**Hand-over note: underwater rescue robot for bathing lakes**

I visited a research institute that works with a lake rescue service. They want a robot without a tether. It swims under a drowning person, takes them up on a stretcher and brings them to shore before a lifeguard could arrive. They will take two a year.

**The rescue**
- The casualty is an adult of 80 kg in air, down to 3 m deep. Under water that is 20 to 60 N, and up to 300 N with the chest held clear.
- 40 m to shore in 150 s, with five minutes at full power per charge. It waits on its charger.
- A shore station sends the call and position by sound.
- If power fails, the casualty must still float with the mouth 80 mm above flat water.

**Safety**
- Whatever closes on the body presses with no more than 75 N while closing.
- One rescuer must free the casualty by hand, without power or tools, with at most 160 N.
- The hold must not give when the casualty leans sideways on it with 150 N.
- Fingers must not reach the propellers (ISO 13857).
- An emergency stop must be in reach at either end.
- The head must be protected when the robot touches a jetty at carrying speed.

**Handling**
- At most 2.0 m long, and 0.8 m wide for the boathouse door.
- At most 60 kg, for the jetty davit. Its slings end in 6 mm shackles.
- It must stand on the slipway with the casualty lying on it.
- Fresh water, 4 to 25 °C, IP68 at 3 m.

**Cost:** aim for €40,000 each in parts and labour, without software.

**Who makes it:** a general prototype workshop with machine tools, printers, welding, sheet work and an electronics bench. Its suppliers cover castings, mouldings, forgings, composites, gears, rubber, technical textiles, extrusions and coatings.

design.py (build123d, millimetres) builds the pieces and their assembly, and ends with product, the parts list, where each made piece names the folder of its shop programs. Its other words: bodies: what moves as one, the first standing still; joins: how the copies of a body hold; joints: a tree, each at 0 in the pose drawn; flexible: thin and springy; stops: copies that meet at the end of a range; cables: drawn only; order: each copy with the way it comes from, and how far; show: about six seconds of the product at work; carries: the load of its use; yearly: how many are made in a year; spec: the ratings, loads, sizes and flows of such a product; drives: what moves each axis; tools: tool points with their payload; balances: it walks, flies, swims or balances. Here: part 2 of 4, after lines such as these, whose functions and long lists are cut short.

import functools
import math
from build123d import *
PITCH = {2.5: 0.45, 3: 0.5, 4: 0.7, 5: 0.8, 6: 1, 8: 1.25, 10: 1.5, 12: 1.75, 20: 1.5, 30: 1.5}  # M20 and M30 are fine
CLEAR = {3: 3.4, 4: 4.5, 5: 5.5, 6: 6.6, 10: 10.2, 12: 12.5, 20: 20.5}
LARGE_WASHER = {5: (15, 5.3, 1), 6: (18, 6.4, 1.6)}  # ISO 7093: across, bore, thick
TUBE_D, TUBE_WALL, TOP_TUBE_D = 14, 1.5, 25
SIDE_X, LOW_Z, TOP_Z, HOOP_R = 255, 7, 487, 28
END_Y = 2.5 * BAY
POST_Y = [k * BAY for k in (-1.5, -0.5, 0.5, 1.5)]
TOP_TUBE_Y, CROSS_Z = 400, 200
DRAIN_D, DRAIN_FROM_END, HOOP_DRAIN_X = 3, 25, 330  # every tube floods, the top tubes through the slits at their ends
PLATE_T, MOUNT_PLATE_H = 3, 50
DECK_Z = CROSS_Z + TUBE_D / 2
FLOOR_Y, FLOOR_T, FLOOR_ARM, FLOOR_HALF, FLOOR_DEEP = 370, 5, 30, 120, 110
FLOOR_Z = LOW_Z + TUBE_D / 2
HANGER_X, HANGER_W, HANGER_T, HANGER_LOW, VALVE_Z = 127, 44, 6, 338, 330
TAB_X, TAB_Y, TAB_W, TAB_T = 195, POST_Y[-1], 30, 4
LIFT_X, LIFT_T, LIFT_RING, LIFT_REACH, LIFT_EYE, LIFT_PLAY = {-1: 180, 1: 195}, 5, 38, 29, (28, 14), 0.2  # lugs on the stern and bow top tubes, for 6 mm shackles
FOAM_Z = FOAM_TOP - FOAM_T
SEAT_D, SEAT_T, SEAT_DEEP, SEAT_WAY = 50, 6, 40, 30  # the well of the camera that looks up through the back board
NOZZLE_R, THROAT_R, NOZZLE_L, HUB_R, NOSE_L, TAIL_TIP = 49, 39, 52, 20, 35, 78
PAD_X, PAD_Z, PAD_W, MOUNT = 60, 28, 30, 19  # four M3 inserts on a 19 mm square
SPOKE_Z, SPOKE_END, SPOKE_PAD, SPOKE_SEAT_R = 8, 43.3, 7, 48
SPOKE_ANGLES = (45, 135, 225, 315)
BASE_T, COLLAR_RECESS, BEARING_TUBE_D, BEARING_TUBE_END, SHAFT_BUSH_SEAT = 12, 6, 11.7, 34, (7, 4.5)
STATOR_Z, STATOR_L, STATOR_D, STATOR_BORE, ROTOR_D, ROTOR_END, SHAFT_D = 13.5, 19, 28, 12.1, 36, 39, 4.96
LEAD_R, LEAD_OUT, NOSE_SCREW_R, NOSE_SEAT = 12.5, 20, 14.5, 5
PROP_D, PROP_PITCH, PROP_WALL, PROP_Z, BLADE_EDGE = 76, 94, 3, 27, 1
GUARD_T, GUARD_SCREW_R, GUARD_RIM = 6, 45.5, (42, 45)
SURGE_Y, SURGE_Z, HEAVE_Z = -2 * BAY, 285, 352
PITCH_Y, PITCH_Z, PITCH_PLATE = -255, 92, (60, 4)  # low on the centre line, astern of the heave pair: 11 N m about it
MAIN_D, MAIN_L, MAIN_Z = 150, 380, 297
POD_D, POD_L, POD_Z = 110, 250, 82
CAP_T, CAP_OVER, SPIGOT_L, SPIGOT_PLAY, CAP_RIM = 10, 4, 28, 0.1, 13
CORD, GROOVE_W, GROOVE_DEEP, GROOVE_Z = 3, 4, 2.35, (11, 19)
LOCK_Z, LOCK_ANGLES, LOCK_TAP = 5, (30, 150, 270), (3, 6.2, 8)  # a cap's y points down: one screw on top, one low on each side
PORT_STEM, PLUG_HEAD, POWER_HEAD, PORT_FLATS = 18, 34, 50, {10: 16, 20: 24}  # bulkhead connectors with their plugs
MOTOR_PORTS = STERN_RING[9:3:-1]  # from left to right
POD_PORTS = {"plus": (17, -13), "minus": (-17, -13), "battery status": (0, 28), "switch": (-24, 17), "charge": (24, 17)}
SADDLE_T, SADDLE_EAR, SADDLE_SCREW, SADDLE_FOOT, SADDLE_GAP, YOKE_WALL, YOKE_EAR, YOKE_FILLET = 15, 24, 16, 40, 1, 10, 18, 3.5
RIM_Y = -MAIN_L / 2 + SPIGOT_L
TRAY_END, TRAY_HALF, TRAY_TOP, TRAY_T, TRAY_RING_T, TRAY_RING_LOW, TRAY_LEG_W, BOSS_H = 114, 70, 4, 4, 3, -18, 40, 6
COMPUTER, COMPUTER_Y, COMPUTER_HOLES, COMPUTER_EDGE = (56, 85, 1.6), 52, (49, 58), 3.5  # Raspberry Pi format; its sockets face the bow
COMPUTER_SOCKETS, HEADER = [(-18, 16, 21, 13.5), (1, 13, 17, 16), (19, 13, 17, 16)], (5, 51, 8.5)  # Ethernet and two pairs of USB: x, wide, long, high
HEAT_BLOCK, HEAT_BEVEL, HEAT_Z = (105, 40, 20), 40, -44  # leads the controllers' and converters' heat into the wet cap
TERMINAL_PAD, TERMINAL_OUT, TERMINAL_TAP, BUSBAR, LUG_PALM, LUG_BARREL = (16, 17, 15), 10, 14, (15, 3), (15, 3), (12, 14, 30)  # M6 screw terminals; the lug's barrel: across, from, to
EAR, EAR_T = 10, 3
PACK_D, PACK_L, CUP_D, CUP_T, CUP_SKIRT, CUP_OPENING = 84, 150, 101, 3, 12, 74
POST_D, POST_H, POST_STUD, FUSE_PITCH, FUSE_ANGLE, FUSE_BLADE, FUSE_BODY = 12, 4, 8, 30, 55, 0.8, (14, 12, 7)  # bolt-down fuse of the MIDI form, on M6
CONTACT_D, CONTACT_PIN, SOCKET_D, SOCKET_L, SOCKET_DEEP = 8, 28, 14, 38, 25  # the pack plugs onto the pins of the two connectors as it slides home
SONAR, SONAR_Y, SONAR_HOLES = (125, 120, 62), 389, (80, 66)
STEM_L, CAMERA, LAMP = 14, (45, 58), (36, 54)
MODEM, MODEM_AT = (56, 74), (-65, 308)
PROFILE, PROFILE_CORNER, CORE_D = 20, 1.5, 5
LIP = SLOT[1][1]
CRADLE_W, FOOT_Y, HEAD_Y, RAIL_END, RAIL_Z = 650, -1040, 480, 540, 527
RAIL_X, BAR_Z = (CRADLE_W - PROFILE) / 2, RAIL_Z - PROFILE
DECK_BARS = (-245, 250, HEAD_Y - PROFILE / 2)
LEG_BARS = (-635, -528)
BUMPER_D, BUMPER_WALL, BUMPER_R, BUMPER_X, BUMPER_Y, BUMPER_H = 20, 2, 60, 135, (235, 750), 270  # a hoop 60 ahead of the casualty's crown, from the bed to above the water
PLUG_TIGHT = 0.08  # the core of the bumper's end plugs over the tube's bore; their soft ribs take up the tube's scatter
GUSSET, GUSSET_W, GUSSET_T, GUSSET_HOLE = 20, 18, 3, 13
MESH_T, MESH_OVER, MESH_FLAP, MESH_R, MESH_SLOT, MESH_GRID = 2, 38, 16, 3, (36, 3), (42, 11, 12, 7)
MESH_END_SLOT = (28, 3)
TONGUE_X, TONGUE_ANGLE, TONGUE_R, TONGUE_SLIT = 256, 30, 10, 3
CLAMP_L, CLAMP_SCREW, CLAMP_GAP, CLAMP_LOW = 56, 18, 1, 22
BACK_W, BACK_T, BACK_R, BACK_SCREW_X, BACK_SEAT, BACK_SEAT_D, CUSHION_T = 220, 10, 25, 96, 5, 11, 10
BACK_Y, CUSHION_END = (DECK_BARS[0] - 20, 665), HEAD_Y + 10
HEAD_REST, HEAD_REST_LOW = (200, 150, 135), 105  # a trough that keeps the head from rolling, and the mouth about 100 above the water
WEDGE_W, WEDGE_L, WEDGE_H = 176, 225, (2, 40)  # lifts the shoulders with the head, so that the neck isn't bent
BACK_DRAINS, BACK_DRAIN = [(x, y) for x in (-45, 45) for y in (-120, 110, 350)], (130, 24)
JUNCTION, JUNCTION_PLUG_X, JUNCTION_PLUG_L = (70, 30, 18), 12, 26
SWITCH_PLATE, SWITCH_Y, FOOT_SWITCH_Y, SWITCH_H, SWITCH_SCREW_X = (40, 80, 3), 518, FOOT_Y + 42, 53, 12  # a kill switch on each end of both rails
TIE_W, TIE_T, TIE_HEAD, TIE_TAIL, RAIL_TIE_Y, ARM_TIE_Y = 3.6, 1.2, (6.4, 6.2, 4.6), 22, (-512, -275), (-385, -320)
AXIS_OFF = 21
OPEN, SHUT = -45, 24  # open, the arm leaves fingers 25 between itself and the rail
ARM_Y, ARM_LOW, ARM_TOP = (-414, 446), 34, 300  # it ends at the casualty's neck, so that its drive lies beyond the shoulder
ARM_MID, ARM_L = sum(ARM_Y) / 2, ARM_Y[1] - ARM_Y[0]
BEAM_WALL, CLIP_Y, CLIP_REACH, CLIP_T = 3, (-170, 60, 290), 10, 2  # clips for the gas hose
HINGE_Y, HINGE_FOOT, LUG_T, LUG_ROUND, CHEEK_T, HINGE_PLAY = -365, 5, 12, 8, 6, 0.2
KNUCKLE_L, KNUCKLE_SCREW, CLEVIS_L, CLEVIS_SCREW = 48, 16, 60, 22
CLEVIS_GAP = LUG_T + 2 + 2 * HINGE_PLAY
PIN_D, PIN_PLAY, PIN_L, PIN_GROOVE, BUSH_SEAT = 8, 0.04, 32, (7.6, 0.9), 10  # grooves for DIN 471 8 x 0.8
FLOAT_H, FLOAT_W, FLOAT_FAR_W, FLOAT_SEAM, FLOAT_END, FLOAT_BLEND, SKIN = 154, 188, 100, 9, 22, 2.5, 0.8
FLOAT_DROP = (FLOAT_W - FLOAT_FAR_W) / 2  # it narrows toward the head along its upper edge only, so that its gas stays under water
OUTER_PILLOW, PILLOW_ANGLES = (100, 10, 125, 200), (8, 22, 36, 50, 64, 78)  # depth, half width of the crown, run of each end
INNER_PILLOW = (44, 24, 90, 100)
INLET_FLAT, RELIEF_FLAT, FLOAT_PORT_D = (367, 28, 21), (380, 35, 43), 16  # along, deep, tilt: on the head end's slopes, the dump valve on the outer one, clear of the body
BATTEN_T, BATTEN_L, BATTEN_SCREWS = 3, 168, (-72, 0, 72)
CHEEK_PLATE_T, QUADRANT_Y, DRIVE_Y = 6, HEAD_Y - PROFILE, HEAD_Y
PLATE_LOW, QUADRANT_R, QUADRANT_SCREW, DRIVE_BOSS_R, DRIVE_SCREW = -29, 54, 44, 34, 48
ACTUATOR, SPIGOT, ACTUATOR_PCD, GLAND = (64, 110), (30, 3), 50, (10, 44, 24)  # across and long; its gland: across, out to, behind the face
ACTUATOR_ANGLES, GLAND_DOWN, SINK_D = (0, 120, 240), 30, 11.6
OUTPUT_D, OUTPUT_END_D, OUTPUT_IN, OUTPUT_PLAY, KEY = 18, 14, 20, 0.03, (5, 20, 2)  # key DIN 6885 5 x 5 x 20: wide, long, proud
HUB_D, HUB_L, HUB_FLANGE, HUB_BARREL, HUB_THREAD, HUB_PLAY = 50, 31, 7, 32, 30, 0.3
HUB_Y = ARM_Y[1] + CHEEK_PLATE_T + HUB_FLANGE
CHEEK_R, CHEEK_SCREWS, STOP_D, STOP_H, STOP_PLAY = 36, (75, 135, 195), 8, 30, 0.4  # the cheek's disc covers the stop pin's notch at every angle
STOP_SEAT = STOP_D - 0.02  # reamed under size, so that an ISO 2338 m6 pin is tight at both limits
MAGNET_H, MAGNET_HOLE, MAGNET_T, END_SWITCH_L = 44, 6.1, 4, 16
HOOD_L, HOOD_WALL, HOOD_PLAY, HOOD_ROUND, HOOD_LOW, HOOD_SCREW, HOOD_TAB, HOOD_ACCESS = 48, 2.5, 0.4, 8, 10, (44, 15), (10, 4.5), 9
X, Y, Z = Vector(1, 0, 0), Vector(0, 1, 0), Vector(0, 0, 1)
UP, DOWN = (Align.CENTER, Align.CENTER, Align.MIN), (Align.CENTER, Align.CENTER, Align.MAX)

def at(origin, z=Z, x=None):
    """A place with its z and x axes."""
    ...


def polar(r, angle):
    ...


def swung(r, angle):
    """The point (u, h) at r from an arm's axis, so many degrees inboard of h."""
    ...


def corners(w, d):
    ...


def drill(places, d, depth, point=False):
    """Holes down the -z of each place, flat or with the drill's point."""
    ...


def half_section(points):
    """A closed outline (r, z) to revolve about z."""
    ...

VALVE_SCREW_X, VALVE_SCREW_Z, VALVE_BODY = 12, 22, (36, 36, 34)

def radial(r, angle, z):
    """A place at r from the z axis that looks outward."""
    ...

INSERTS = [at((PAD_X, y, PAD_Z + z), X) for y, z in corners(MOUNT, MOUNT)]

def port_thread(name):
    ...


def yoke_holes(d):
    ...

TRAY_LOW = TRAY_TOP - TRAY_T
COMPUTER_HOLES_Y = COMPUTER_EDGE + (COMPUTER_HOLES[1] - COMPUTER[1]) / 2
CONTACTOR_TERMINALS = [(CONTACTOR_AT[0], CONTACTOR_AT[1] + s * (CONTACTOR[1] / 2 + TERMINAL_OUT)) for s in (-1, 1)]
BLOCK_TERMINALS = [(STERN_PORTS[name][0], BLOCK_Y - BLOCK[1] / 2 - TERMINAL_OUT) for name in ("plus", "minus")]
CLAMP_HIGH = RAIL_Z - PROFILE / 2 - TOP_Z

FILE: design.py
def clamp_plan(height):
    with BuildSketch() as plan:
        with Locations((0, CLAMP_GAP / 2)):
            Rectangle(CLAMP_L, height - CLAMP_GAP / 2, align=(Align.CENTER, Align.MIN))
        fillet(plan.vertices().group_by(Axis.Y)[-1], 2)
        Circle(TOP_TUBE_D / 2, mode=Mode.SUBTRACT)
    return plan.sketch


def clamp_holes(height):
    return [at((s * CLAMP_SCREW, height, PROFILE / 2), Y) for s in (-1, 1)]


def clamp_half(height):
    with BuildPart() as half:
        extrude(clamp_plan(height), amount=PROFILE)
        drill(clamp_holes(height), CLEAR[6], height)
    return half.part


def make_clamp_block():
    return clamp_half(CLAMP_HIGH)


def make_clamp_cap():
    return clamp_half(CLAMP_LOW)


def make_switch_plate():
    """Its origin lies between its two screws."""
    with BuildPart() as plate:
        with BuildSketch():
            with Locations((0, -PROFILE / 2)):
                RectangleRounded(*SWITCH_PLATE[:2], 8, align=(Align.CENTER, Align.MIN))
            with GridLocations(2 * SWITCH_SCREW_X, 0, 2, 1):
                Circle(CLEAR[5] / 2, mode=Mode.SUBTRACT)
            with Locations((0, SWITCH_H)):
                Circle(CLEAR[12] / 2, mode=Mode.SUBTRACT)
        extrude(amount=SWITCH_PLATE[2])
    return plate.part


MESH_W, MESH_Y = LEG_BARS[1] - LEG_BARS[0] + PROFILE, sum(LEG_BARS) / 2
TONGUE_W = MESH_W - 2 * (PROFILE + TONGUE_SLIT)
TONGUE_TURN = math.radians(TONGUE_ANGLE)
TONGUE_RAMP = (PROFILE + MESH_T - (2 * TONGUE_R + MESH_T) * (1 - math.cos(TONGUE_TURN))) / math.sin(TONGUE_TURN)
TONGUE_LANDS = TONGUE_X + (2 * TONGUE_R + MESH_T) * math.sin(TONGUE_TURN) + TONGUE_RAMP * math.cos(TONGUE_TURN)
FLAP_X = (-CRADLE_W / 2 + 5, CRADLE_W / 2 - 45)


def mesh_plan():
    """The flat part of the leg support, without its flap and its tongue."""
    with BuildSketch() as plan:
        with Locations((-MESH_OVER / 2, 0)):
            RectangleRounded(CRADLE_W + MESH_OVER, MESH_W + 2, 2)
        with Locations((TONGUE_X - 4, 0)):
            Rectangle(CRADLE_W, TONGUE_W + 2 * TONGUE_SLIT, align=(Align.MIN, Align.CENTER), mode=Mode.SUBTRACT)
            Rectangle(4, TONGUE_W, align=(Align.MIN, Align.CENTER))
        with Locations(*[(x, -MESH_W / 2 - 1) for x in FLAP_X]):
            Rectangle(3, 8, mode=Mode.SUBTRACT)  # reliefs at the ends of the flap
        with Locations((-MESH_GRID[0] / 2, 0)), GridLocations(*MESH_GRID):
            SlotOverall(*MESH_SLOT, mode=Mode.SUBTRACT)
        with Locations((-(CRADLE_W + MESH_OVER) / 2, 0)), GridLocations(0, MESH_GRID[1], 1, MESH_GRID[3] + 4):
            SlotOverall(*MESH_END_SLOT, mode=Mode.SUBTRACT)
        with GridLocations(2 * (RAIL_X - PROFILE / 2 - GUSSET_HOLE), MESH_W - PROFILE, 2, 2):
            Circle(CLEAR[5] / 2, mode=Mode.SUBTRACT)
    return plan.sketch


def make_leg_support():  # the mesh is a slotted sheet
    front = -MESH_W / 2 - 1
    with BuildPart() as support:
        extrude(mesh_plan(), amount=MESH_T)
        with BuildSketch(Plane.YZ.offset(FLAP_X[0] + 1.5)):  # the flap over the front bar
            with Locations((front, -MESH_R)):
                Circle(MESH_R + MESH_T)
                Circle(MESH_R, mode=Mode.SUBTRACT)
                Rectangle(10, 10, align=(Align.MAX, Align.MIN), mode=Mode.INTERSECT)
            with Locations((front - MESH_R, -MESH_R)):
                Rectangle(MESH_T, MESH_FLAP, align=(Align.MAX, Align.MAX))
        extrude(amount=FLAP_X[1] - FLAP_X[0] - 3)
        with BuildSketch(Plane.XZ):  # the tongue that climbs over the right rail
            with BuildLine():
                rise = JernArc((TONGUE_X, MESH_T / 2), (1, 0), TONGUE_R + MESH_T / 2, TONGUE_ANGLE)
                ramp = PolarLine(rise @ 1, TONGUE_RAMP, TONGUE_ANGLE)
                crest = JernArc(ramp @ 1, ramp % 1, TONGUE_R + MESH_T / 2, -TONGUE_ANGLE)
                PolarLine(crest @ 1, CRADLE_W / 2 + 2 - TONGUE_LANDS, 0)
            trace(line_width=MESH_T)
        extrude(amount=TONGUE_W / 2, both=True)
        drill([(RAIL_X, 0, 2 * PROFILE)], CLEAR[5], PROFILE)
    return support.part


BACK_SCREWS = [(s * BACK_SCREW_X, y) for s in (-1, 1) for y in DECK_BARS]


def back_plan(end=BACK_Y[1]):
    with BuildSketch() as plan:
        with Locations((0, (BACK_Y[0] + end) / 2)):
            RectangleRounded(BACK_W, end - BACK_Y[0], BACK_R)
        with Locations(*BACK_DRAINS):
            SlotOverall(*BACK_DRAIN, rotation=90, mode=Mode.SUBTRACT)
        Circle(SEAT_D / 2, mode=Mode.SUBTRACT)  # the bed camera looks through here
    return plan.sketch


def make_back_board():
    with BuildPart() as board:
        extrude(back_plan(), amount=BACK_T)
        drill([(x, y, BACK_T) for x, y in BACK_SCREWS], BACK_SEAT_D, BACK_T - BACK_SEAT)
        drill([(x, y, BACK_T) for x, y in BACK_SCREWS], CLEAR[5], BACK_T)
    return board.part


def make_back_cushion():
    with BuildPart() as cushion:
        extrude(back_plan(CUSHION_END), amount=CUSHION_T)
        drill([(x, y, CUSHION_T) for x, y in BACK_SCREWS], BACK_SEAT_D, CUSHION_T)
    return cushion.part


HEAD_REST_OUTLINE = [(-HEAD_REST[0] / 2, 0), (HEAD_REST[0] / 2, 0), (HEAD_REST[0] / 2, HEAD_REST[2]), (0, HEAD_REST_LOW), (-HEAD_REST[0] / 2, HEAD_REST[2])]


def make_head_rest():
    with BuildPart() as rest:
        with BuildSketch():
            Polygon(*HEAD_REST_OUTLINE, align=None)
        extrude(amount=HEAD_REST[1])
    return rest.part


WEDGE_OUTLINE = [(0, 0), (WEDGE_L, 0), (WEDGE_L, WEDGE_H[1]), (0, WEDGE_H[0])]


def make_shoulder_wedge():
    with BuildPart() as wedge:
        with BuildSketch():
            Polygon(*WEDGE_OUTLINE, align=None)
        extrude(amount=WEDGE_W)
    return wedge.part


BUMPER_BOLTS = [(s * BUMPER_X, y) for s in (-1, 1) for y in DECK_BARS[1:]]
BUMPER_DRAINS = [(0, BUMPER_Y[1], BUMPER_H + BUMPER_D / 2)] + [(s * BUMPER_X, BUMPER_Y[0] + 2 * DRAIN_FROM_END, BUMPER_D / 2) for s in (-1, 1)]  # it floods


def make_head_bumper():
    """Its legs' axes lie on z = 0, across two cross bars. It takes 8 J elastically, and 16 J in 30 mm."""
    side = [(BUMPER_Y[0], 0), (BUMPER_Y[1], 0), (BUMPER_Y[1], BUMPER_H)]
    with BuildPart() as bumper:
        with BuildLine() as path:
            FilletPolyline(*[(-BUMPER_X, *p) for p in side], *[(BUMPER_X, *p) for p in side[::-1]], radius=BUMPER_R)
        with BuildSketch(Plane((-BUMPER_X, *side[0]), z_dir=Y)):
            Circle(BUMPER_D / 2)
            Circle(BUMPER_D / 2 - BUMPER_WALL, mode=Mode.SUBTRACT)
        sweep(path=path.wire())
        drill([(x, y, BUMPER_D) for x, y in BUMPER_BOLTS], CLEAR[5], 2 * BUMPER_D)
        drill(BUMPER_DRAINS, DRAIN_D, BUMPER_D + 1)
    return bumper.part


# ======== Arms

def hinge_block(length, screws, axis, lugs, bore):
    """A foot on z = 0 with lugs (middle, thickness) along x, bored at the height of the axis."""
    with BuildPart() as block:
        Box(length, PROFILE, HINGE_FOOT, align=UP)
        for x, thick in lugs:
            with Locations((x, 0, 0)):
                Box(thick, PROFILE, axis + PROFILE / 2, align=UP)
        fillet(block.edges().filter_by(Axis.X).group_by(Axis.Z)[-1], LUG_ROUND)
        drill([at((length / 2, 0, axis), X)], bore, length)
        drill([(s * screws, 0, HINGE_FOOT) for s in (-1, 1)], CLEAR[5], HINGE_FOOT)
    return block.part


KNUCKLE = (KNUCKLE_L, KNUCKLE_SCREW, ARM_LOW, [(0, LUG_T)], BUSH_SEAT)
CLEVIS = (CLEVIS_L, CLEVIS_SCREW, AXIS_OFF, [(s * (CLEVIS_GAP + CHEEK_T) / 2, CHEEK_T) for s in (-1, 1)], PIN_D)


def make_knuckle():
    return hinge_block(*KNUCKLE)


def make_clevis():
    return hinge_block(*CLEVIS)


PIN_CLIP = CLEVIS_GAP / 2 + CHEEK_T + 0.1


def make_hinge_pin():
    r, root = (PIN_D - PIN_PLAY) / 2, PIN_GROOVE[0] / 2
    end = [(r, PIN_CLIP), (root, PIN_CLIP), (root, PIN_CLIP + PIN_GROOVE[1]), (r, PIN_CLIP + PIN_GROOVE[1]), (r, PIN_L / 2 - 0.5), (r - 0.5, PIN_L / 2), (0, PIN_L / 2)]
    with BuildPart() as pin:
        revolve(half_section(end + [(x, -z) for x, z in end[::-1]]), axis=Axis.Z)
    return pin.part


def float_middle(x):
    """How far across the middle of a float lies, at x along it."""
    return -FLOAT_DROP * (x / (ARM_L - 2 * FLOAT_END) + 0.5)


def pillow_section(shape, angle, grow=0.0):
    """One level of the gas in half a float, grown by the skin: its height and its outline. The ends round off over the lengths near and far."""
    depth, crown, near, far = shape
    (seam_cos, seam_sin), (crown_cos, crown_sin), (cos, sin) = (polar(1, a) for a in (PILLOW_ANGLES[0], PILLOW_ANGLES[-1], angle))
    across, rise, edge = (cos - crown_cos) / (seam_cos - crown_cos), (sin - seam_sin) / (crown_sin - seam_sin), grow * cos - SKIN
    wide, slim = (crown + (w / 2 - crown) * across + edge for w in (FLOAT_W, FLOAT_FAR_W))
    x0, x1 = (ARM_L / 2 - FLOAT_END - run * (1 - across) + edge for run in (near, far))
    with BuildSketch() as level:
        Polygon(*[(x, float_middle(x) + y) for x, y in ((-x0, -wide), (x1, -slim), (x1, slim), (-x0, wide))], align=None)
        fillet(level.vertices().group_by(Axis.X)[0], wide * (0.2 + 0.7 * rise))
        fillet(level.vertices().group_by(Axis.X)[-1], slim * (0.6 + 0.3 * rise))
    return (depth - SKIN + grow) * rise, level.sketch


FLOAT_HOLES = [(s * (ARM_L - PROFILE) / 2, h) for s in (-1, 1) for h in BATTEN_SCREWS]


def port_face(flat, hand=1):
    x, z, tilt = flat
    return Plane((x, hand * float_middle(x), z), z_dir=Z.rotate(Axis.Y, tilt), x_dir=X.rotate(Axis.Y, tilt))


def float_form(shape, flat, grow=0.0):
    """A pillow on its base plate, flat under its port's flange, and blended where the cloth turns into the seam."""
    with BuildPart() as form:
        for angle in PILLOW_ANGLES:
            z, outline = pillow_section(shape, angle, grow)
            with BuildSketch(Plane.XY.offset(z)):
                add(outline)
        loft()
        split(bisect_by=port_face(flat).offset(grow - SKIN), keep=Keep.BOTTOM)
        with Locations((0, 0, grow)):
            Box(ARM_L + 80, FLOAT_W + 100, 20, align=DOWN)
        plate = form.faces().filter_by(GeomType.PLANE).filter_by(Axis.Z).sort_by(Axis.Z)[1]
        fillet(plate.inner_wires()[0].edges(), FLOAT_BLEND - grow)
    return form.part


@functools.cache
def float_skin(shape, flat):  # four flat-cut gores, a crown and a hem, welded into one skin; their laps are not drawn
    with BuildPart() as skin:
        add(float_form(shape, flat, SKIN))
        Box(ARM_L, FLOAT_W + 2 * FLOAT_SEAM, 4 * shape[0], mode=Mode.INTERSECT)
        add(float_form(shape, flat), mode=Mode.SUBTRACT)
        drill([(x, y, SKIN) for x, y in FLOAT_HOLES], CLEAR[5], SKIN)
        drill([port_face(flat).location], FLOAT_PORT_D, 2 * SKIN)
    return skin.part


def mirrored(part):
    with BuildPart() as other:
        add(part)
        mirror(about=Plane.XZ, mode=Mode.REPLACE)
    return other.part


def make_float_outer_skin():
    return float_skin(OUTER_PILLOW, RELIEF_FLAT)


def make_float_inner_skin():
    return mirrored(float_skin(INNER_PILLOW, INLET_FLAT))


def make_left_float_outer_skin():
    return mirrored(float_skin(OUTER_PILLOW, RELIEF_FLAT))


def make_left_float_inner_skin():
    return float_skin(INNER_PILLOW, INLET_FLAT)


def make_batten():
    with BuildPart() as batten:
        with BuildSketch():
            RectangleRounded(PROFILE - 2, BATTEN_L, 8)
            with Locations(*[(0, h) for h in BATTEN_SCREWS]):
                Circle(CLEAR[5] / 2, mode=Mode.SUBTRACT)
        extrude(amount=BATTEN_T)
    return batten.part


END_SWITCHES = [swung(MAGNET_H, a) for a in (SHUT, OPEN)]
ACTUATOR_SCREWS = [swung(ACTUATOR_PCD / 2, a) for a in ACTUATOR_ANGLES]
HOOD_SCREWS = [(s * HOOD_SCREW[0], HOOD_SCREW[1]) for s in (-1, 1)]


def make_quadrant():
    """An arch over the slip hub: the stop pin runs in a notch of its inner edge, and it carries the end switches and the hood."""
    short = math.degrees(STOP_PLAY / 2 / STOP_H)
    with BuildPart() as quadrant:
        with BuildSketch() as plan:
            for r, mode in ((QUADRANT_R, Mode.ADD), (HUB_D / 2 + 2, Mode.SUBTRACT)):
                SlotCenterPoint((0, -r), (0, 0), 2 * r, mode=mode)
            with Locations((0, PLATE_LOW)):
                Rectangle(3 * QUADRANT_R, 3 * QUADRANT_R, align=(Align.CENTER, Align.MAX), mode=Mode.SUBTRACT)
            fillet(plan.vertices().group_by(Axis.Y)[0], 3)
            SlotArc(CenterArc((0, 0), STOP_H, 90 + OPEN + short, SHUT - OPEN - 2 * short), STOP_D + STOP_PLAY, mode=Mode.SUBTRACT)
            with Locations(*[(s * QUADRANT_SCREW, -PROFILE) for s in (-1, 1)]):
                Circle(CLEAR[5] / 2, mode=Mode.SUBTRACT)
            with Locations(*END_SWITCHES):
                Circle(8 / 2, mode=Mode.SUBTRACT)
            with Locations(*HOOD_SCREWS):
                Circle(4 / 2, mode=Mode.SUBTRACT)
        extrude(amount=CHEEK_PLATE_T)
    return quadrant.part


def make_drive_hood():
    """From the quadrant's face at z = 0 it covers the shaft, the end switches and the drive plate, and closes down on the actuator."""
    inner = QUADRANT_R + HOOD_PLAY
    with BuildPart() as hood:
        with BuildSketch(Plane.XZ) as section:
            Polygon((inner, 0), (inner + HOOD_WALL, 0), (inner + HOOD_WALL, HOOD_L), (ACTUATOR[0] / 2 + 1, HOOD_L), (ACTUATOR[0] / 2 + 1, HOOD_L - HOOD_WALL), (inner, HOOD_L - HOOD_WALL), align=None)
            for corner, r in (((inner + HOOD_WALL, HOOD_L), HOOD_ROUND), ((inner, HOOD_L - HOOD_WALL), HOOD_ROUND - HOOD_WALL), ((inner + HOOD_WALL, 0), 1)):
                fillet(section.vertices().sort_by_distance(corner)[0], r)
        revolve(axis=Axis.Z, revolution_arc=180)
        with BuildSketch(Plane.XY.offset(CHEEK_PLATE_T)):
            for x, y in HOOD_SCREWS:
                SlotCenterPoint((math.copysign(inner, x), y), (x, y), HOOD_TAB[0])
            Circle(inner + HOOD_WALL / 2, mode=Mode.INTERSECT)
        extrude(amount=HOOD_TAB[1])
        split(bisect_by=Plane((0, HOOD_LOW, 0), z_dir=Y))
        drill([(*p, CHEEK_PLATE_T + HOOD_TAB[1]) for p in HOOD_SCREWS], CLEAR[4], HOOD_TAB[1])
        drill([(*p, HOOD_L) for p in HOOD_SCREWS], HOOD_ACCESS, HOOD_ROUND)
    return hood.part


def drive_plate_plan():
    with BuildSketch() as plan:
        Circle(DRIVE_BOSS_R)
        with Locations((0, PLATE_LOW)):
            RectangleRounded(2 * DRIVE_SCREW + 18, 2 * (-PROFILE - PLATE_LOW), 4, align=(Align.CENTER, Align.MIN))
            Rectangle(2 * DRIVE_BOSS_R, PROFILE, align=(Align.CENTER, Align.MAX), mode=Mode.SUBTRACT)
        Circle((SPIGOT[0] + HUB_PLAY) / 2, mode=Mode.SUBTRACT)
        with Locations(*[(s * DRIVE_SCREW, -PROFILE) for s in (-1, 1)]):
            Circle(CLEAR[5] / 2, mode=Mode.SUBTRACT)
    return plan.sketch


def make_drive_plate():
    with BuildPart() as plate:
        extrude(drive_plate_plan(), amount=CHEEK_PLATE_T)
        with Locations(*[(*p, CHEEK_PLATE_T) for p in ACTUATOR_SCREWS]):
            CounterSinkHole(CLEAR[5] / 2, SINK_D / 2, counter_sink_angle=90)
    return plate.part


def make_arm_cheek():
    """The slip hub's linings grip its disc; its tongue is screwed along the arm's post."""
    with BuildPart() as cheek:
        with BuildSketch() as plan:
            SlotCenterPoint((0, CHEEK_SCREWS[-1] / 2), (0, CHEEK_SCREWS[-1]), PROFILE)
            Circle(CHEEK_R)
            fillet([v for v in plan.vertices() if 0 < v.Y < CHEEK_R], 15)
            for h, d in ((0, HUB_BARREL + HUB_PLAY), (MAGNET_H, MAGNET_HOLE), (STOP_H, STOP_SEAT), *[(h, CLEAR[5]) for h in CHEEK_SCREWS]):
                with Locations((0, h)):
                    Circle(d / 2, mode=Mode.SUBTRACT)
        extrude(amount=CHEEK_PLATE_T)
    return cheek.part


# ======== Bought parts

HEADS = {"ISO4762": {3: (5.5, 3, 2.5), 4: (7, 4, 3), 5: (8.5, 5, 4), 6: (10, 6, 5)}, "ISO7380": {3: (5.7, 1.65, 2), 4: (7.6, 2.2, 2.5), 5: (9.5, 2.75, 3), 6: (10.5, 3.3, 4)}}  # across, high, key


def make_screw(standard, d, length):
    across, high, key = HEADS[standard][d]
    head = [(across / 2, 0.9 * high), (0.45 * across, high)] if standard == "ISO4762" else [(across / 2, 0.15 * high), (0.45 * across, 0.45 * high), (0.35 * across, 0.8 * high), (0.62 * key, high)]
    with BuildPart() as screw:
        revolve(half_section([(0, -length), (0.38 * d, -length), (d / 2, 0.12 * d - length), (d / 2, 0), (across / 2, 0), *head, (0, high)]), axis=Axis.Z)
        with BuildSketch(Plane.XY.offset(high)):
            RegularPolygon(key / 2, 6, major_radius=False)
        extrude(amount=-0.55 * high, mode=Mode.SUBTRACT)
    return screw.part


def make_countersunk_screw(d, length):
    with BuildPart() as screw:
        revolve(half_section([(0, -length), (0.4 * d, -length), (d / 2, 0.1 * d - length), (d / 2, -0.62 * d), (1.12 * d, 0), (0, 0)]), axis=Axis.Z)
        with BuildSketch():
            RegularPolygon(0.3 * d, 6, major_radius=False)
        extrude(amount=-0.44 * d, mode=Mode.SUBTRACT)
    return screw.part


def make_dowel(d, length):
    with BuildPart() as dowel:
        Cylinder(d / 2, length, align=UP)
        chamfer(dowel.edges().filter_by(GeomType.CIRCLE), 0.1 * d)
    return dowel.part


def make_tapping_screw(d, length):
    with BuildPart() as screw:
        revolve(half_section([(0, -length), (0.1 * d, -length), (d / 2, 0.8 * d - length), (d / 2, 0), (0.95 * d, 0), (0.95 * d, 0.48 * d), (0.62 * d, 0.83 * d), (0, 0.83 * d)]), axis=Axis.Z)
        with Locations((0, 0, 0.83 * d)), PolarLocations(0, 2, angular_range=180):
            Box(d, 0.2 * d, 0.4 * d, align=DOWN, mode=Mode.SUBTRACT)
    return screw.part


def make_rod(d, length):
    with BuildPart() as rod:
        Cylinder(d / 2, length, align=DOWN)
    return rod.part


def make_nut(d, flats, high):
    with BuildPart() as nut:
        with BuildSketch():
            RegularPolygon(flats / 2, 6, major_radius=False)
            Circle(d / 2, mode=Mode.SUBTRACT)
        extrude(amount=high)
    return nut.part


def make_lock_nut(d, flats, high, total):
    with BuildPart() as nut:
        add(make_nut(d, flats, high))
        with Locations((0, 0, high)):
            Cone(0.47 * flats, 0.4 * flats, total - high, align=UP)
        Hole(d / 2)
    return nut.part


def make_hose_clip():
    with BuildPart() as clip:
        with BuildSketch(Plane.XZ):
            with Locations((-5, 0)):
                Rectangle(CLIP_REACH + 5, CLIP_T, align=(Align.MIN, Align.MIN))
            with Locations((CLIP_REACH, 4)):
                Circle(3.9)
                Circle(6 / 2, mode=Mode.SUBTRACT)
        extrude(amount=5, both=True)
        drill([(0, 0, CLIP_T)], 5.2, CLIP_T)
    return clip.part


def make_cable_tie():
    """Drawn round a profile that runs along z; its tail stands out along x."""
    with BuildPart() as tie:
        with BuildSketch():
            RectangleRounded(PROFILE + 2 * TIE_T, PROFILE + 2 * TIE_T, PROFILE_CORNER + TIE_T)
            RectangleRounded(PROFILE, PROFILE, PROFILE_CORNER, mode=Mode.SUBTRACT)
        extrude(amount=TIE_W / 2, both=True)
        with Locations((PROFILE / 2 + TIE_T / 2, PROFILE / 4, 0)):
            Box(TIE_HEAD[2], *TIE_HEAD[:2], align=(Align.MIN, Align.CENTER, Align.CENTER))
            Box(TIE_TAIL, TIE_T, TIE_W, align=(Align.MIN, Align.CENTER, Align.CENTER))
    return tie.part


def make_insert():
    with BuildPart() as insert:
        Cylinder(2, 5, align=DOWN)
        Hole(3 / 2)
    return insert.part


def make_hammer_nut():
    with BuildPart() as nut:
        with BuildSketch(Plane.YZ):
            Polygon((-5, 0), (-5, -2.1), (-4, -3.1), (4, -3.1), (5, -2.1), (5, 0), (2.9, 0), (2.9, 1.3), (-2.9, 1.3), (-2.9, 0), align=None)
        extrude(amount=2.9, both=True)
        Hole(5 / 2)
    return nut.part


def make_gusset():
    with BuildPart() as gusset:
        with BuildSketch(Plane.XZ):
            Polygon((0, 0), (GUSSET, 0), (GUSSET, GUSSET_T), (GUSSET_T, GUSSET), (0, GUSSET), align=None)
        extrude(amount=GUSSET_W / 2, both=True)
        with Locations((GUSSET_T, 0, GUSSET_T)):
            Box(GUSSET, GUSSET_W - 5, GUSSET, align=(Align.MIN, Align.CENTER, Align.MIN), mode=Mode.SUBTRACT)
        drill([(GUSSET_HOLE, 0, GUSSET_T), at((GUSSET_T, 0, PROFILE / 2), X)], CLEAR[5], GUSSET_T)
    return gusset.part


def make_flanged_bush(bore, d, length, flange):
    with BuildPart() as bush:
        revolve(half_section([(bore / 2, 1 - length), (d / 2 - 0.3, 1 - length), (d / 2, 1.5 - length), (d / 2, 0), (flange / 2, 0), (flange / 2, 1), (bore / 2, 1)]), axis=Axis.Z)
    return bush.part


def make_circlip():
    with BuildPart() as clip:
        with BuildSketch():
            with Locations((0, -0.3)):
                Circle(5)
            with GridLocations(3.8, 0, 2, 1), Locations((0, 5.2)):
                Circle(1.5)
                Circle(0.6, mode=Mode.SUBTRACT)
            Circle(PIN_GROOVE[0] / 2, mode=Mode.SUBTRACT)
            Rectangle(1, 8, align=(Align.CENTER, Align.MIN), mode=Mode.SUBTRACT)
        extrude(amount=0.8)
    return clip.part


def make_o_ring(bore):
    with BuildPart() as ring:
        Torus((bore + CORD) / 2, CORD / 2)
    return ring.part

def make_standoff(length):
    with BuildPart() as standoff:
        Cylinder(0.59 * 5.5, length, align=UP)
        chamfer(standoff.edges().filter_by(GeomType.CIRCLE), 0.08 * 5.5)
        with BuildSketch():
            RegularPolygon(5.5 / 2, 6, major_radius=False, rotation=30)
        extrude(amount=length, mode=Mode.INTERSECT)
        drill([(0, 0, length)], 3, 6)
        Cylinder(3 / 2 - 0.65 * PITCH[3], 1.5 * PITCH[3], align=DOWN)
        with Locations((0, 0, -1.5 * PITCH[3])):
            Cylinder(3 / 2, 6 - 1.5 * PITCH[3], align=DOWN)
        chamfer(standoff.edges().group_by(Axis.Z)[0], 0.6 * PITCH[3])
    return standoff.part


def make_port_fitting(d, head, plug=False):
    """A bulkhead fitting with its face seal: a vent plug, switch, socket or the depth sensor, or a connector with its plug locked on."""
    flats = PORT_FLATS[d]
    with BuildPart() as fitting:
        with BuildSketch():
            RegularPolygon(flats / 2, 6, major_radius=False)
        extrude(amount=6)
        Cylinder(flats / 2 - (3 if plug else 1), head, align=UP)
        Cylinder(d / 2, PORT_STEM, align=DOWN)
        chamfer(fitting.edges().filter_by(GeomType.CIRCLE).group_by(Axis.Z)[-1], 1.5)
        if plug:
            with Locations((0, 0, 8)):
                Cylinder(flats / 2, head / 2, align=UP)  # the locking sleeve
    return fitting.part


def make_battery_connector():
    with BuildPart() as connector:
        add(make_port_fitting(20, POWER_HEAD, plug=True))
        with Locations((0, 0, -PORT_STEM)):
            Cylinder(CONTACT_D / 2, CONTACT_PIN, align=DOWN)
        chamfer(connector.edges().group_by(Axis.Z)[0], 2)
    return connector.part


def make_housing_relief_valve():
    with BuildPart() as valve:
        add(make_port_fitting(20, 18))
        drill([at((0, 0, -PORT_STEM), -Z)], 12, PORT_STEM)  # up to the sprung poppet
        drill([radial(PORT_FLATS[20] / 2, 60 * k, 11) for k in range(6)], 5, 4)
    return valve.part


def make_module(size, ears=None):
    """A potted or cased unit on z = 0, with two screw ears along the given axis."""
    with BuildPart() as module:
        with BuildSketch():
            RectangleRounded(*size[:2], 2)
        extrude(amount=size[2])
        if ears:
            way, hole = ears
            span = abs(way.dot(Vector(size)))
            with BuildSketch():
                SlotCenterPoint((0, 0), way * ((span + EAR) / 2), EAR + hole - 3)
                with Locations(*[way * (s * (span + EAR) / 2) for s in (-1, 1)]):
                    Circle(hole / 2, mode=Mode.SUBTRACT)
            extrude(amount=EAR_T)
    return module.part


def terminal_places(centre, terminals):
    """Where they lie on a unit that hangs under the tray, so that its y runs astern."""
    return [(x - centre[0], centre[1] - y, TERMINAL_PAD[2]) for x, y in terminals]


def make_power_module(size, centre, terminals):
    """A cased unit with its M6 screw terminals on pads beside it."""
    places = terminal_places(centre, terminals)
    with BuildPart() as module:
        add(make_module(size, (X, 3.2)))
        with Locations(*[(x, math.copysign((size[1] + TERMINAL_PAD[1]) / 2, y)) for x, y, _ in places]):
            Box(*TERMINAL_PAD, align=UP)
        drill(places, 6, TERMINAL_TAP)
    return module.part


def make_cable_lug():
    """Its palm lies on z = 0, and its barrel points along x."""
    across, start, end = LUG_BARREL
    with BuildPart() as lug:
        with BuildSketch():
            SlotCenterPoint((start / 2, 0), (start, 0), LUG_PALM[0])
            Circle(6.4 / 2, mode=Mode.SUBTRACT)
        extrude(amount=LUG_PALM[1])
        with Locations(at((start, 0, across / 2 + 0.1), X)):
            Cylinder(across / 2, end - start, align=UP)
    return lug.part


def make_junction():
    with BuildPart() as box:
        add(make_module((JUNCTION[0], JUNCTION[2], JUNCTION[1]), (X, CLEAR[5])))
        with GridLocations(2 * JUNCTION_PLUG_X, 0, 2, 1):
            Cylinder(7, JUNCTION[1] + JUNCTION_PLUG_L, align=UP)  # the keyed wet-mate plugs
    return box.part


SOCKET_FACE = COMPUTER[1] / 2 + 2.5


def make_computer():
    with BuildPart() as computer:
        with BuildSketch():
            RectangleRounded(*COMPUTER[:2], 3)
            with Locations((0, COMPUTER_HOLES_Y)), GridLocations(*COMPUTER_HOLES, 2, 2):
                Circle(2.7 / 2, mode=Mode.SUBTRACT)
        extrude(amount=COMPUTER[2])
        for x, *size in COMPUTER_SOCKETS:
            with Locations((x, SOCKET_FACE, COMPUTER[2])):
                Box(*size, align=(Align.CENTER, Align.MAX, Align.MIN))
        with Locations((-COMPUTER_HOLES[0] / 2, COMPUTER_HOLES_Y, COMPUTER[2])):
            Box(*HEADER, align=UP)  # the pin header
        with Locations((0, COMPUTER_HOLES_Y, COMPUTER[2])):
            Box(22, 22, 9, align=UP)  # the processor's heat sink
    return computer.part


TERMINALS = [(-POD_PORTS[name][0], POD_PORTS[name][1]) for name in ("plus", "minus")]
CELL_POST = tuple(a + b for a, b in zip(TERMINALS[0], polar(FUSE_PITCH, FUSE_ANGLE)))


def make_battery():
    """The fuse bridges from the cells' plus post to the insulated post of the plus contact."""
    with BuildPart() as pack:
        Cylinder(PACK_D / 2, PACK_L, align=DOWN)
        fillet(pack.edges().filter_by(GeomType.CIRCLE), 2)
        with Locations(*TERMINALS, CELL_POST):
            Cylinder(POST_D / 2, POST_H, align=UP)
            Cylinder(6 / 2, POST_H + POST_STUD, align=UP)
    return pack.part


def make_fuse():
    with BuildPart() as fuse:
        with BuildSketch():
            RectangleRounded(FUSE_PITCH + FUSE_BODY[1], FUSE_BODY[1], 3)
            with GridLocations(FUSE_PITCH, 0, 2, 1):
                Circle(6.4 / 2, mode=Mode.SUBTRACT)
        extrude(amount=FUSE_BLADE)
        Box(*FUSE_BODY)
    return fuse.part


def make_contact_socket():
    with BuildPart() as socket:
        with BuildSketch():
            RegularPolygon(12 / 2, 6, major_radius=False)
        extrude(amount=POST_STUD)
        with Locations((0, 0, POST_STUD)):
            Cylinder(SOCKET_D / 2, SOCKET_L - POST_STUD, align=UP)
        drill([at((0, 0, 0), -Z)], 6, POST_STUD + 2)
        with Locations((0, 0, SOCKET_L)):
            CounterSinkHole(CONTACT_D / 2, CONTACT_D / 2 + 1.5, SOCKET_DEEP, counter_sink_angle=60)
    return socket.part


def make_eye_unit(d, length):
    """A sealed camera or lamp: its window looks along z, its lead leaves through an M12 stem."""
    with BuildPart() as unit:
        revolve(half_section([(0, -STEM_L), (6, -STEM_L), (6, 0), (d / 2 - 4, 0), (d / 2 - 2, 2), (d / 2 - 2, length - 14), (d / 2, length - 12), (d / 2, length), (d / 2 - 4, length), (d / 2 - 4, length - 2), (0, length - 2)]), axis=Axis.Z)
    return unit.part


def make_modem():
    """Its transducer points along z, and its lead leaves through an M12 stem."""
    d, length = MODEM
    with BuildPart() as modem:
        revolve(half_section([(0, -STEM_L), (6, -STEM_L), (6, 0), (d / 2, 0), (d / 2, length / 2), (d / 2 - 4, length / 2), (d / 2 - 4, length), (0, length)]), axis=Axis.Z)
        fillet(modem.edges().filter_by(GeomType.CIRCLE).sort_by(Axis.Z)[-1], 12)
    return modem.part


def make_sonar():
    with BuildPart() as sonar:
        with BuildSketch() as plan:
            Rectangle(*SONAR[:2])
            fillet(plan.vertices().group_by(Axis.Y)[-1], 40)
            fillet(plan.vertices().group_by(Axis.Y)[0], 8)
        extrude(amount=SONAR[2])
        fillet(sonar.edges().group_by(Axis.Z)[-1], 5)
        with Locations(at((0, -SONAR[1] / 2, SONAR[2] / 2), -Y)):
            Cylinder(8, 20, align=UP)
        drill([at((x, y, 0), -Z) for x, y in corners(*SONAR_HOLES)], 4, 9)
    return sonar.part


VALVE_OUT, VALVE_COIL = (32, 0, 17), (-15, 0, 52)
VALVE_LEVER, VALVE_CORD, VALVE_TOGGLE = (34, 6, 5), 30, (5, 8, 24)


def make_valve():
    with BuildPart() as valve:
        Box(*VALVE_BODY, align=UP)
        Cylinder(15, 70, align=UP)
        with Locations(at((0, 0, VALVE_OUT[2]), X)):
            Cylinder(6, VALVE_OUT[0], align=UP)
        with Locations((0, 0, VALVE_OUT[2])):  # the lever that fires it by hand, with its cord and toggle
            Box(*VALVE_LEVER, align=(Align.MAX, Align.CENTER, Align.CENTER))
            with Locations((3 - VALVE_LEVER[0], 0, 0)):
                Cylinder(1.5, VALVE_CORD, align=DOWN)
                with Locations((0, 0, -VALVE_CORD)):
                    Cone(VALVE_TOGGLE[1], VALVE_TOGGLE[0], VALVE_TOGGLE[2], align=DOWN)
        drill([at((0, 0, 0), -Z)], 12.7, 12)  # 1/2-20 UNF, for the cartridge
        drill([at((s * VALVE_SCREW_X, VALVE_BODY[1] / 2, VALVE_SCREW_Z), Y) for s in (-1, 1)], 4, VALVE_BODY[1])
    return valve.part


def make_cartridge():
    with BuildPart() as cartridge:
        with Locations((0, 0, -10)):
            Cylinder(20, 92, align=DOWN)
        fillet(cartridge.edges().filter_by(GeomType.CIRCLE), 11)
        Cylinder(12.7 / 2, 24)
    return cartridge.part


def make_kill_switch():
    with BuildPart() as switch:
        revolve(half_section([(0, -STEM_L), (6, -STEM_L), (6, 0), (9, 0), (9, 16), (6, 18), (6, 22), (12, 24), (12, 30), (9, 33), (0, 33)]), axis=Axis.Z)
    return switch.part


def make_end_switch():
    with BuildPart() as switch:
        Cylinder(8 / 2, END_SWITCH_L, align=UP)
        with BuildSketch(Plane.XY.offset(CHEEK_PLATE_T)):
            RegularPolygon(10 / 2, 6, major_radius=False)
        extrude(amount=4)
    return switch.part


# The actuator's face lies on z = 0, its shaft points along z and its gland along x
CASE_TAPS = [polar(ACTUATOR_PCD / 2, a) for a in ACTUATOR_ANGLES]
SHOULDER = DRIVE_Y + CHEEK_PLATE_T - HUB_Y
OUTPUT_END = SHOULDER + HUB_L - 0.5


def make_actuator_case():
    with BuildPart() as case:
        Cylinder(ACTUATOR[0] / 2, ACTUATOR[1], align=DOWN)
        fillet(case.edges().filter_by(GeomType.CIRCLE).sort_by(Axis.Z)[0], 8)
        Cylinder(SPIGOT[0] / 2, SPIGOT[1], align=UP)
        chamfer(case.edges().filter_by(GeomType.CIRCLE).sort_by(Axis.Z)[-1], 0.5)
        with Locations(at((0, 0, -GLAND[2]), X)):
            Cylinder(GLAND[0] / 2, GLAND[1], align=UP)
        drill([(0, 0, SPIGOT[1])], OUTPUT_D + 0.1, SPIGOT[1] + OUTPUT_IN + 0.1)
        drill(CASE_TAPS, 5, 12)
    return case.part


def make_actuator_output():
    with BuildPart() as shaft:
        r = (OUTPUT_END_D - OUTPUT_PLAY) / 2
        revolve(half_section([(0, -OUTPUT_IN), (OUTPUT_D / 2, -OUTPUT_IN), (OUTPUT_D / 2, SHOULDER), (r, SHOULDER), (r, OUTPUT_END - 0.8), (r - 0.8, OUTPUT_END), (0, OUTPUT_END)]), axis=Axis.Z)
        with BuildSketch(Plane.YZ):
            with Locations((0, SHOULDER + HUB_L / 2)):
                SlotOverall(KEY[1], KEY[0] - OUTPUT_PLAY, rotation=90)
        extrude(amount=OUTPUT_END_D / 2 + KEY[2])
        drill([(0, 0, OUTPUT_END)], 6, 17)
    return shaft.part


HUB_NUT_Z = HUB_FLANGE + CHEEK_PLATE_T


def make_slip_hub():
    with BuildPart() as hub:
        bore = OUTPUT_END_D / 2
        revolve(half_section([(bore, 0.5), (bore + 0.5, 0), (HUB_D / 2, 0), (HUB_D / 2, HUB_FLANGE), (HUB_BARREL / 2, HUB_FLANGE), (HUB_BARREL / 2, HUB_NUT_Z - 1), (HUB_THREAD / 2, HUB_NUT_Z - 0.5),
                              (HUB_THREAD / 2, HUB_L), (bore, HUB_L)]), axis=Axis.Z)
        Box(bore + KEY[2] + 0.3, KEY[0], HUB_L, align=(Align.MIN, Align.CENTER, Align.MIN), mode=Mode.SUBTRACT)
    return hub.part


def make_slip_nut():
    """Lining, pressure ring, disc springs and adjusting nut."""
    with BuildPart() as nut:
        r = HUB_D / 2
        revolve(half_section([(HUB_BARREL / 2, 0), (r, 0), (r, 6), (r - 3, 6), (r - 3, 10), (HUB_BARREL / 2, 10)]), axis=Axis.Z)
        with Locations((0, 0, 10)):
            add(make_nut(HUB_THREAD, 41, 7))
    return nut.part


INLET_BARB = (22, 0, 9)


def make_float_inlet():
    with BuildPart() as inlet:
        revolve(half_section([(0, -3), (FLOAT_PORT_D / 2 - 0.2, -3), (FLOAT_PORT_D / 2 - 0.2, 0), (18, 0), (18, 1.5), (9, 3), (8, 15), (0, 15)]), axis=Axis.Z)
        with Locations(at((0, 0, INLET_BARB[2]), X)):
            Cylinder(4.5, INLET_BARB[0], align=UP)
        drill([at((0, 0, -3), -Z)], 4, INLET_BARB[2] + 5)
        drill([at(INLET_BARB, X)], 4, INLET_BARB[0])
    return inlet.part


def make_relief_valve():
    with BuildPart() as valve:
        revolve(half_section([(0, -3), (FLOAT_PORT_D / 2 - 0.2, -3), (FLOAT_PORT_D / 2 - 0.2, 0), (19, 0), (19, 1.5), (16, 3), (15, 12), (12, 15), (0, 15)]), axis=Axis.Z)
        drill([radial(17, 60 * k, 8) for k in range(6)], 4, 5)
        with Locations((0, 0, 15)):
            Cylinder(1.5, 20, align=UP)  # the pull cord that dumps the gas, and its toggle
            with Locations((0, 0, 20)):
                Cone(4, 8, 16, align=UP)
    return valve.part


def make_eye_bolt():
    with BuildPart() as bolt:
        Cylinder(6 / 2, 13, align=DOWN)
        Cylinder(8.5, 6, align=UP)
        with Locations(at((0, 0, 16), Y)):
            Torus(11, 3)
    return bolt.part


def make_tube_plug():
    with BuildPart() as plug:
        Cylinder(BUMPER_D / 2, 4, align=UP)
        fillet(plug.edges().filter_by(GeomType.CIRCLE).sort_by(Axis.Z)[-1], 3)
        Cylinder((BUMPER_D - 2 * BUMPER_WALL + PLUG_TIGHT) / 2, 10, align=DOWN)
        chamfer(plug.edges().filter_by(GeomType.CIRCLE).sort_by(Axis.Z)[0], 1)
        drill([at((0, 0, -10), -Z)], 11, 10)
    return plug.part


def make_rest_pad():
    with BuildPart() as pad:
        Cone(6.7, 8, 3, align=DOWN)
    return pad.part


def make_magnet():
    with BuildPart() as magnet:
        Cylinder(6 / 2, MAGNET_T, align=UP)
    return magnet.part


# ======== Where the copies stand, how they are joined, and the order in which they go together

PLACES, BODIES, JOINS, ORDER, JOINTS, DRIVES, STOPS_AT, CABLES, FLOWS = {}, {"frame": []}, [], [], [], [], [], [], []
SIDES, BARBS, GLANDS, AHEAD = {-1: "left", 1: "right"}, {}, {}, {}


def copy(piece, place, body="frame"):
    PLACES.setdefault(piece, []).append(place)
    BODIES.setdefault(body, []).append(f"{piece}-{len(PLACES[piece])}")
    return BODIES[body][-1]


def step(names, way, travel, then=None):
    if then:
        return {"put": list(names), "path": [list(way * travel), list(then)]}
    return {"put": list(names), "from": [round(v, 4) for v in way], "travel": travel}


def put(steps, piece, places, way=Z, travel=40, body="frame", then=None):
    """Copies of a piece, which come to their places from one way."""
    names = [copy(piece, p if isinstance(p, Location) else at(p, way), body) for p in places]
    steps.append(step(names, way, travel, then))
    return names


def screws(steps, piece, points, way, body="frame", then=None):
    """Screws with their heads on these points."""
    return put(steps, piece, points, way, float(piece.split("x")[-1]) + 2, body, then)


def washed_screws(steps, piece, points, way, body="frame", then=None):
    """Screws over large washers that lie on these points."""
    d = int(piece.split(" M")[1].split("x")[0])
    put(steps, f"Large washer M{d}", points, way, 10, body, then)
    screws(steps, piece, [Vector(p) + way * LARGE_WASHER[d][2] for p in points], way, body, then)


def plate_screws(steps, points, way, body="frame"):
    """Screws and washers that hold a 6 mm plate to a profile."""
    put(steps, "Washer M5", points, way, 10, body)
    screws(steps, "Button screw M5x12", [p + way for p in points], way, body)


def cable_ties(steps, bar, places, body="frame"):
    names = [copy("Cable tie", p, body) for p in places]
    steps.append({"put": names, "in_place": "tied"})
    join("tie", bar, names)


def hammer_nuts(steps, points, face, slot, travel, body="frame"):
    """Nuts under these points of a profile's face, slid in along the slot."""
    return put(steps, "Hammer nut", [at(Vector(p) - face * LIP, face, slot) for p in points], slot, travel, body)


def group(steps, name, inner, *moves):
    """What was built aside comes in; the moves lead from its place outward."""
    steps += [{"group": name, "steps": inner}, {"put": ["@" + name], "path": [[round(v, 3) for v in m] for m in moves]}]


def join(kind, firsts, seconds):
    JOINS.extend([a, b, kind] for a in firsts for b in seconds)


def on(place, *point):
    return (place * Pos(*point)).position


def weld_frame():
    walls = {}
    for s in SIDES:
        side, x = [], s * SIDE_X
        lower = put(side, "Side hoop", [at((x, 0, LOW_Z), X, Y)])
        posts = put(side, "Post", [at((x, y, (LOW_Z + TOP_Z) / 2), Y, Z) for y in POST_Y])
        upper = put(side, "Side hoop", [at((x, 0, TOP_Z), -X, Y)], Z, 260)
        surge, heave = put(side, "Thruster plate", [at((x - PLATE_T / 2, y, z), X, Y) for y, z in ((SURGE_Y, SURGE_Z), (0, HEAVE_Z))], X * s, 20)
        tabs = put(side, "Tab", [at((s * TAB_X, y, FOAM_Z - TAB_T), Z, X * s) for y in (-TAB_Y, TAB_Y)], X * -s, 20)
        join("weld", lower, upper + posts)
        join("weld", upper, posts + [surge])
        JOINS.extend([[surge, posts[0], "weld"], [heave, posts[1], "weld"], [heave, posts[2], "weld"], [tabs[0], posts[0], "weld"], [tabs[1], posts[3], "weld"]])
        walls[s] = side, lower, upper, posts
    ORDER.extend(walls[-1][0])
    cross = put(ORDER, "Cross tube", [at((0, y, CROSS_Z), Z, X) for y in POST_Y + [END_Y]], X, 20)
    top = put(ORDER, "Top tube", [at((0, y, TOP_Z), Y, X) for y in (-TOP_TUBE_Y, TOP_TUBE_Y)], X, 20)
    lugs = put(ORDER, "Lifting lug", [at((s * LIFT_X[end] - LIFT_T / 2, end * TOP_TUBE_Y, TOP_Z), X, Y if end > 0 else Z) for end in SIDES for s in SIDES], X, 2 * SIDE_X)
    group(ORDER, "right side frame", walls[1][0], X * 100)
    floors = put(ORDER, "Floor plate", [Pos(0, y, FLOOR_Z) for y in (-FLOOR_Y, FLOOR_Y)], Z, 30)
    deck = put(ORDER, "Deck", [Pos(0, 0, DECK_Z)], Z, 30)
    pitch = put(ORDER, "Pitch plate", [at((0, PITCH_Y + PAD_X, PITCH_Z), Y, -X)], -Z, 20)
    hangers = put(ORDER, "Hanger", [at((s * HANGER_X, HANGER_T / 2 - TOP_TUBE_Y, 0), -Y, X) for s in SIDES], -Y, 60)
    for _, lower, upper, posts in walls.values():
        JOINS.extend([a, b, "weld"] for a, b in zip(cross, posts + lower))
        join("weld", upper, top)
        join("weld", lower, floors)
    join("weld", deck, cross + pitch)
    join("weld", top[:1], hangers + lugs[:2])
    join("weld", top[1:], lugs[2:])


def fit_thruster(name, inlet, flow, pad, clock, hand, way_out, plate=PLATE_T):
    """One thruster on its plate. Its lead leaves opposite to clock; gives the last two corners of that lead."""
    nozzle, base, rotor, steps = at(inlet, flow, pad), at(inlet, flow, clock), name + " rotor", []
    hub = put(steps, "Thruster base", [base])
    bushes = put(steps, "Shaft bush", [at(on(base, 0, 0, COLLAR_RECESS), -flow)], -flow, 15) + put(steps, "Shaft bush", [at(on(base, 0, 0, BEARING_TUBE_END), flow)], flow, 10)
    motor = [copy("Stator", base), copy("Rotor", base, rotor)]
    steps.append(step(motor, flow, 45))
    put(steps, "Collar", [base * Pos(0, 0, 1.8)], -flow, 15, rotor)
    put(steps, "Set screw M3x3", [on(base, SHAFT_D / 2 + 3, 0, 1.8)], clock, 25, rotor)
    put(steps, "Nose cone", [base], -flow, 15)
    screws(steps, "Tapping screw 2.9x13", [on(base, 0, s * NOSE_SCREW_R, -NOSE_SEAT) for s in SIDES], -flow)
    put(steps, SIDES[hand].title() + " propeller", [base], flow, 30, rotor)
    screws(steps, "Button screw M3x6", [on(base, s * MOUNT / 2, 0, ROTOR_END + PROP_WALL) for s in SIDES], flow, rotor)
    duct = put(steps, "Nozzle", [nozzle], flow, 50)
    inserts = put(steps, "Insert", [nozzle * p for p in INSERTS], pad, 10)
    for a in SPOKE_ANGLES:
        screws(steps, "Tapping screw 2.9x13", [on(nozzle, *polar(SPOKE_SEAT_R, a), SPOKE_Z)], on(nozzle, *polar(1, a), 0) - nozzle.position)
    for z, way in ((0, -flow), (NOZZLE_L, flow)):
        face = at(on(nozzle, 0, 0, z), way, pad)
        put(steps, "Guard", [face], way, 40)
        screws(steps, "Tapping screw 2.9x13", [on(face, 0, s * GUARD_SCREW_R, GUARD_T) for s in SIDES], way)
    group(ORDER, name + " thruster", steps, pad * -20, way_out)
    screws(ORDER, "Button screw M3x8", [(nozzle * p).position + pad * plate for p in INSERTS], pad)
    join("press", hub, bushes)  # in reamed seats; collar and rotor keep them in
    join("press", duct, inserts)  # knurled, and melted in with a hot tip
    join("glue", hub, motor[:1])  # epoxy; shims in the air gap centre it while this sets
    AHEAD[name] = -hand  # a right-hand propeller turns left about the way that it drives the water
    JOINTS.append({"name": name, "type": "hinge", "on": "frame", "moves": rotor, "at": list(on(base, 0, 0, PROP_Z)), "axis": list(flow)})
    DRIVES.append({"joint": name, "by": motor, "rated": 0.43, "peak": 0.5, "speed": 22800})  # 22 and 26 A at 490 rpm/V; 3,800 rpm on a full pack, 51 N open and about 44 N through the guards
    return [on(base, -LEAD_R, 0, -LEAD_OUT), on(base, -LEAD_R, 0, STATOR_Z)]


FITTINGS = {**dict.fromkeys((*MOTOR_PORTS, "battery status"), "Penetrator"),  # these leads are 6 thick, and the others 4.5
            "depth": "Depth sensor", "vent": "Vent plug", "relief": "Housing relief valve", "switch": "Main switch", "charge": "Charge socket", "data": "Data socket"}


def dress_cap(steps, piece, place, ports, power=None):
    """An end cap with its O-rings, and the fittings of its ports with their nuts."""
    inward, kinds = on(place, 0, 0, 1) - place.position, {**FITTINGS, "plus": power, "minus": power}
    fittings = [(kinds.get(name, "Sensor penetrator"), port_thread(name), p) for name, p in ports.items()]
    put(steps, piece, [place])
    put(steps, piece.split()[0] + " O-ring", [place * Pos(0, 0, z + GROOVE_W / 2) for z in GROOVE_Z], inward, 30)
    for kind, thread_d in dict.fromkeys(f[:2] for f in fittings):
        points = [p for k, _, p in fittings if k == kind]
        put(steps, kind, [on(place, *p, -CAP_T) for p in points], -inward, 50)
        put(steps, "Thin nut M10" if thread_d == 10 else "Gland nut M20", [on(place, *p, 0) for p in points], inward, 45)


def lock_cap(steps, place, d):
    for a in LOCK_ANGLES:
        screws(steps, "Button screw M3x8", [on(place, *polar(d / 2, a), LOCK_Z)], on(place, *polar(1, a), 0) - place.position)


def clamp_housing(name, steps, tube, d, drop, plate, centres, axis, way_out):
    """Saddles on a plate, the housing in them, and yokes drawn down on it."""
    across = Z.cross(axis)
    places = [at(Vector(c) - axis * (SADDLE_T / 2), axis, across) for c in centres]
    saddles = put(ORDER, name + " saddle", places, Z, 30)
    screws(ORDER, "Button screw M5x16", [Vector(c) + across * (s * SADDLE_FOOT) - Z * (drop + plate) for c in centres for s in SIDES], -Z)
    group(ORDER, name.lower() + " housing", steps, *way_out)
    yokes = put(ORDER, name + " yoke", places, Z, 90)
    screws(ORDER, "Cap screw M5x35", [(p * h).position for p in places for h in yoke_holes(d)], Z)
    join("clamp", tube, saddles + yokes)


MAIN, POD = Vector(0, 0, MAIN_Z), Vector(0, -FLOOR_Y, POD_Z)
STERN_CAP, BOW_CAP, POD_CAP = at(MAIN - Y * (MAIN_L / 2), Y, X), at(MAIN + Y * (MAIN_L / 2), -Y, -X), at(POD + X * (POD_L / 2), -X, Y)
BOARD_Z, HEAT_Y, ESC_Z = TRAY_TOP + BOSS_H, RIM_Y + HEAT_BLOCK[1] / 2, HEAT_Z + HEAT_BLOCK[2] / 2
HEAT_FRONT, TERMINAL_Z = RIM_Y + HEAT_BLOCK[1], TRAY_LOW - TERMINAL_PAD[2] - BUSBAR[1]
LUGS = {"plus": CONTACTOR_TERMINALS[0], "minus": BLOCK_TERMINALS[1]}
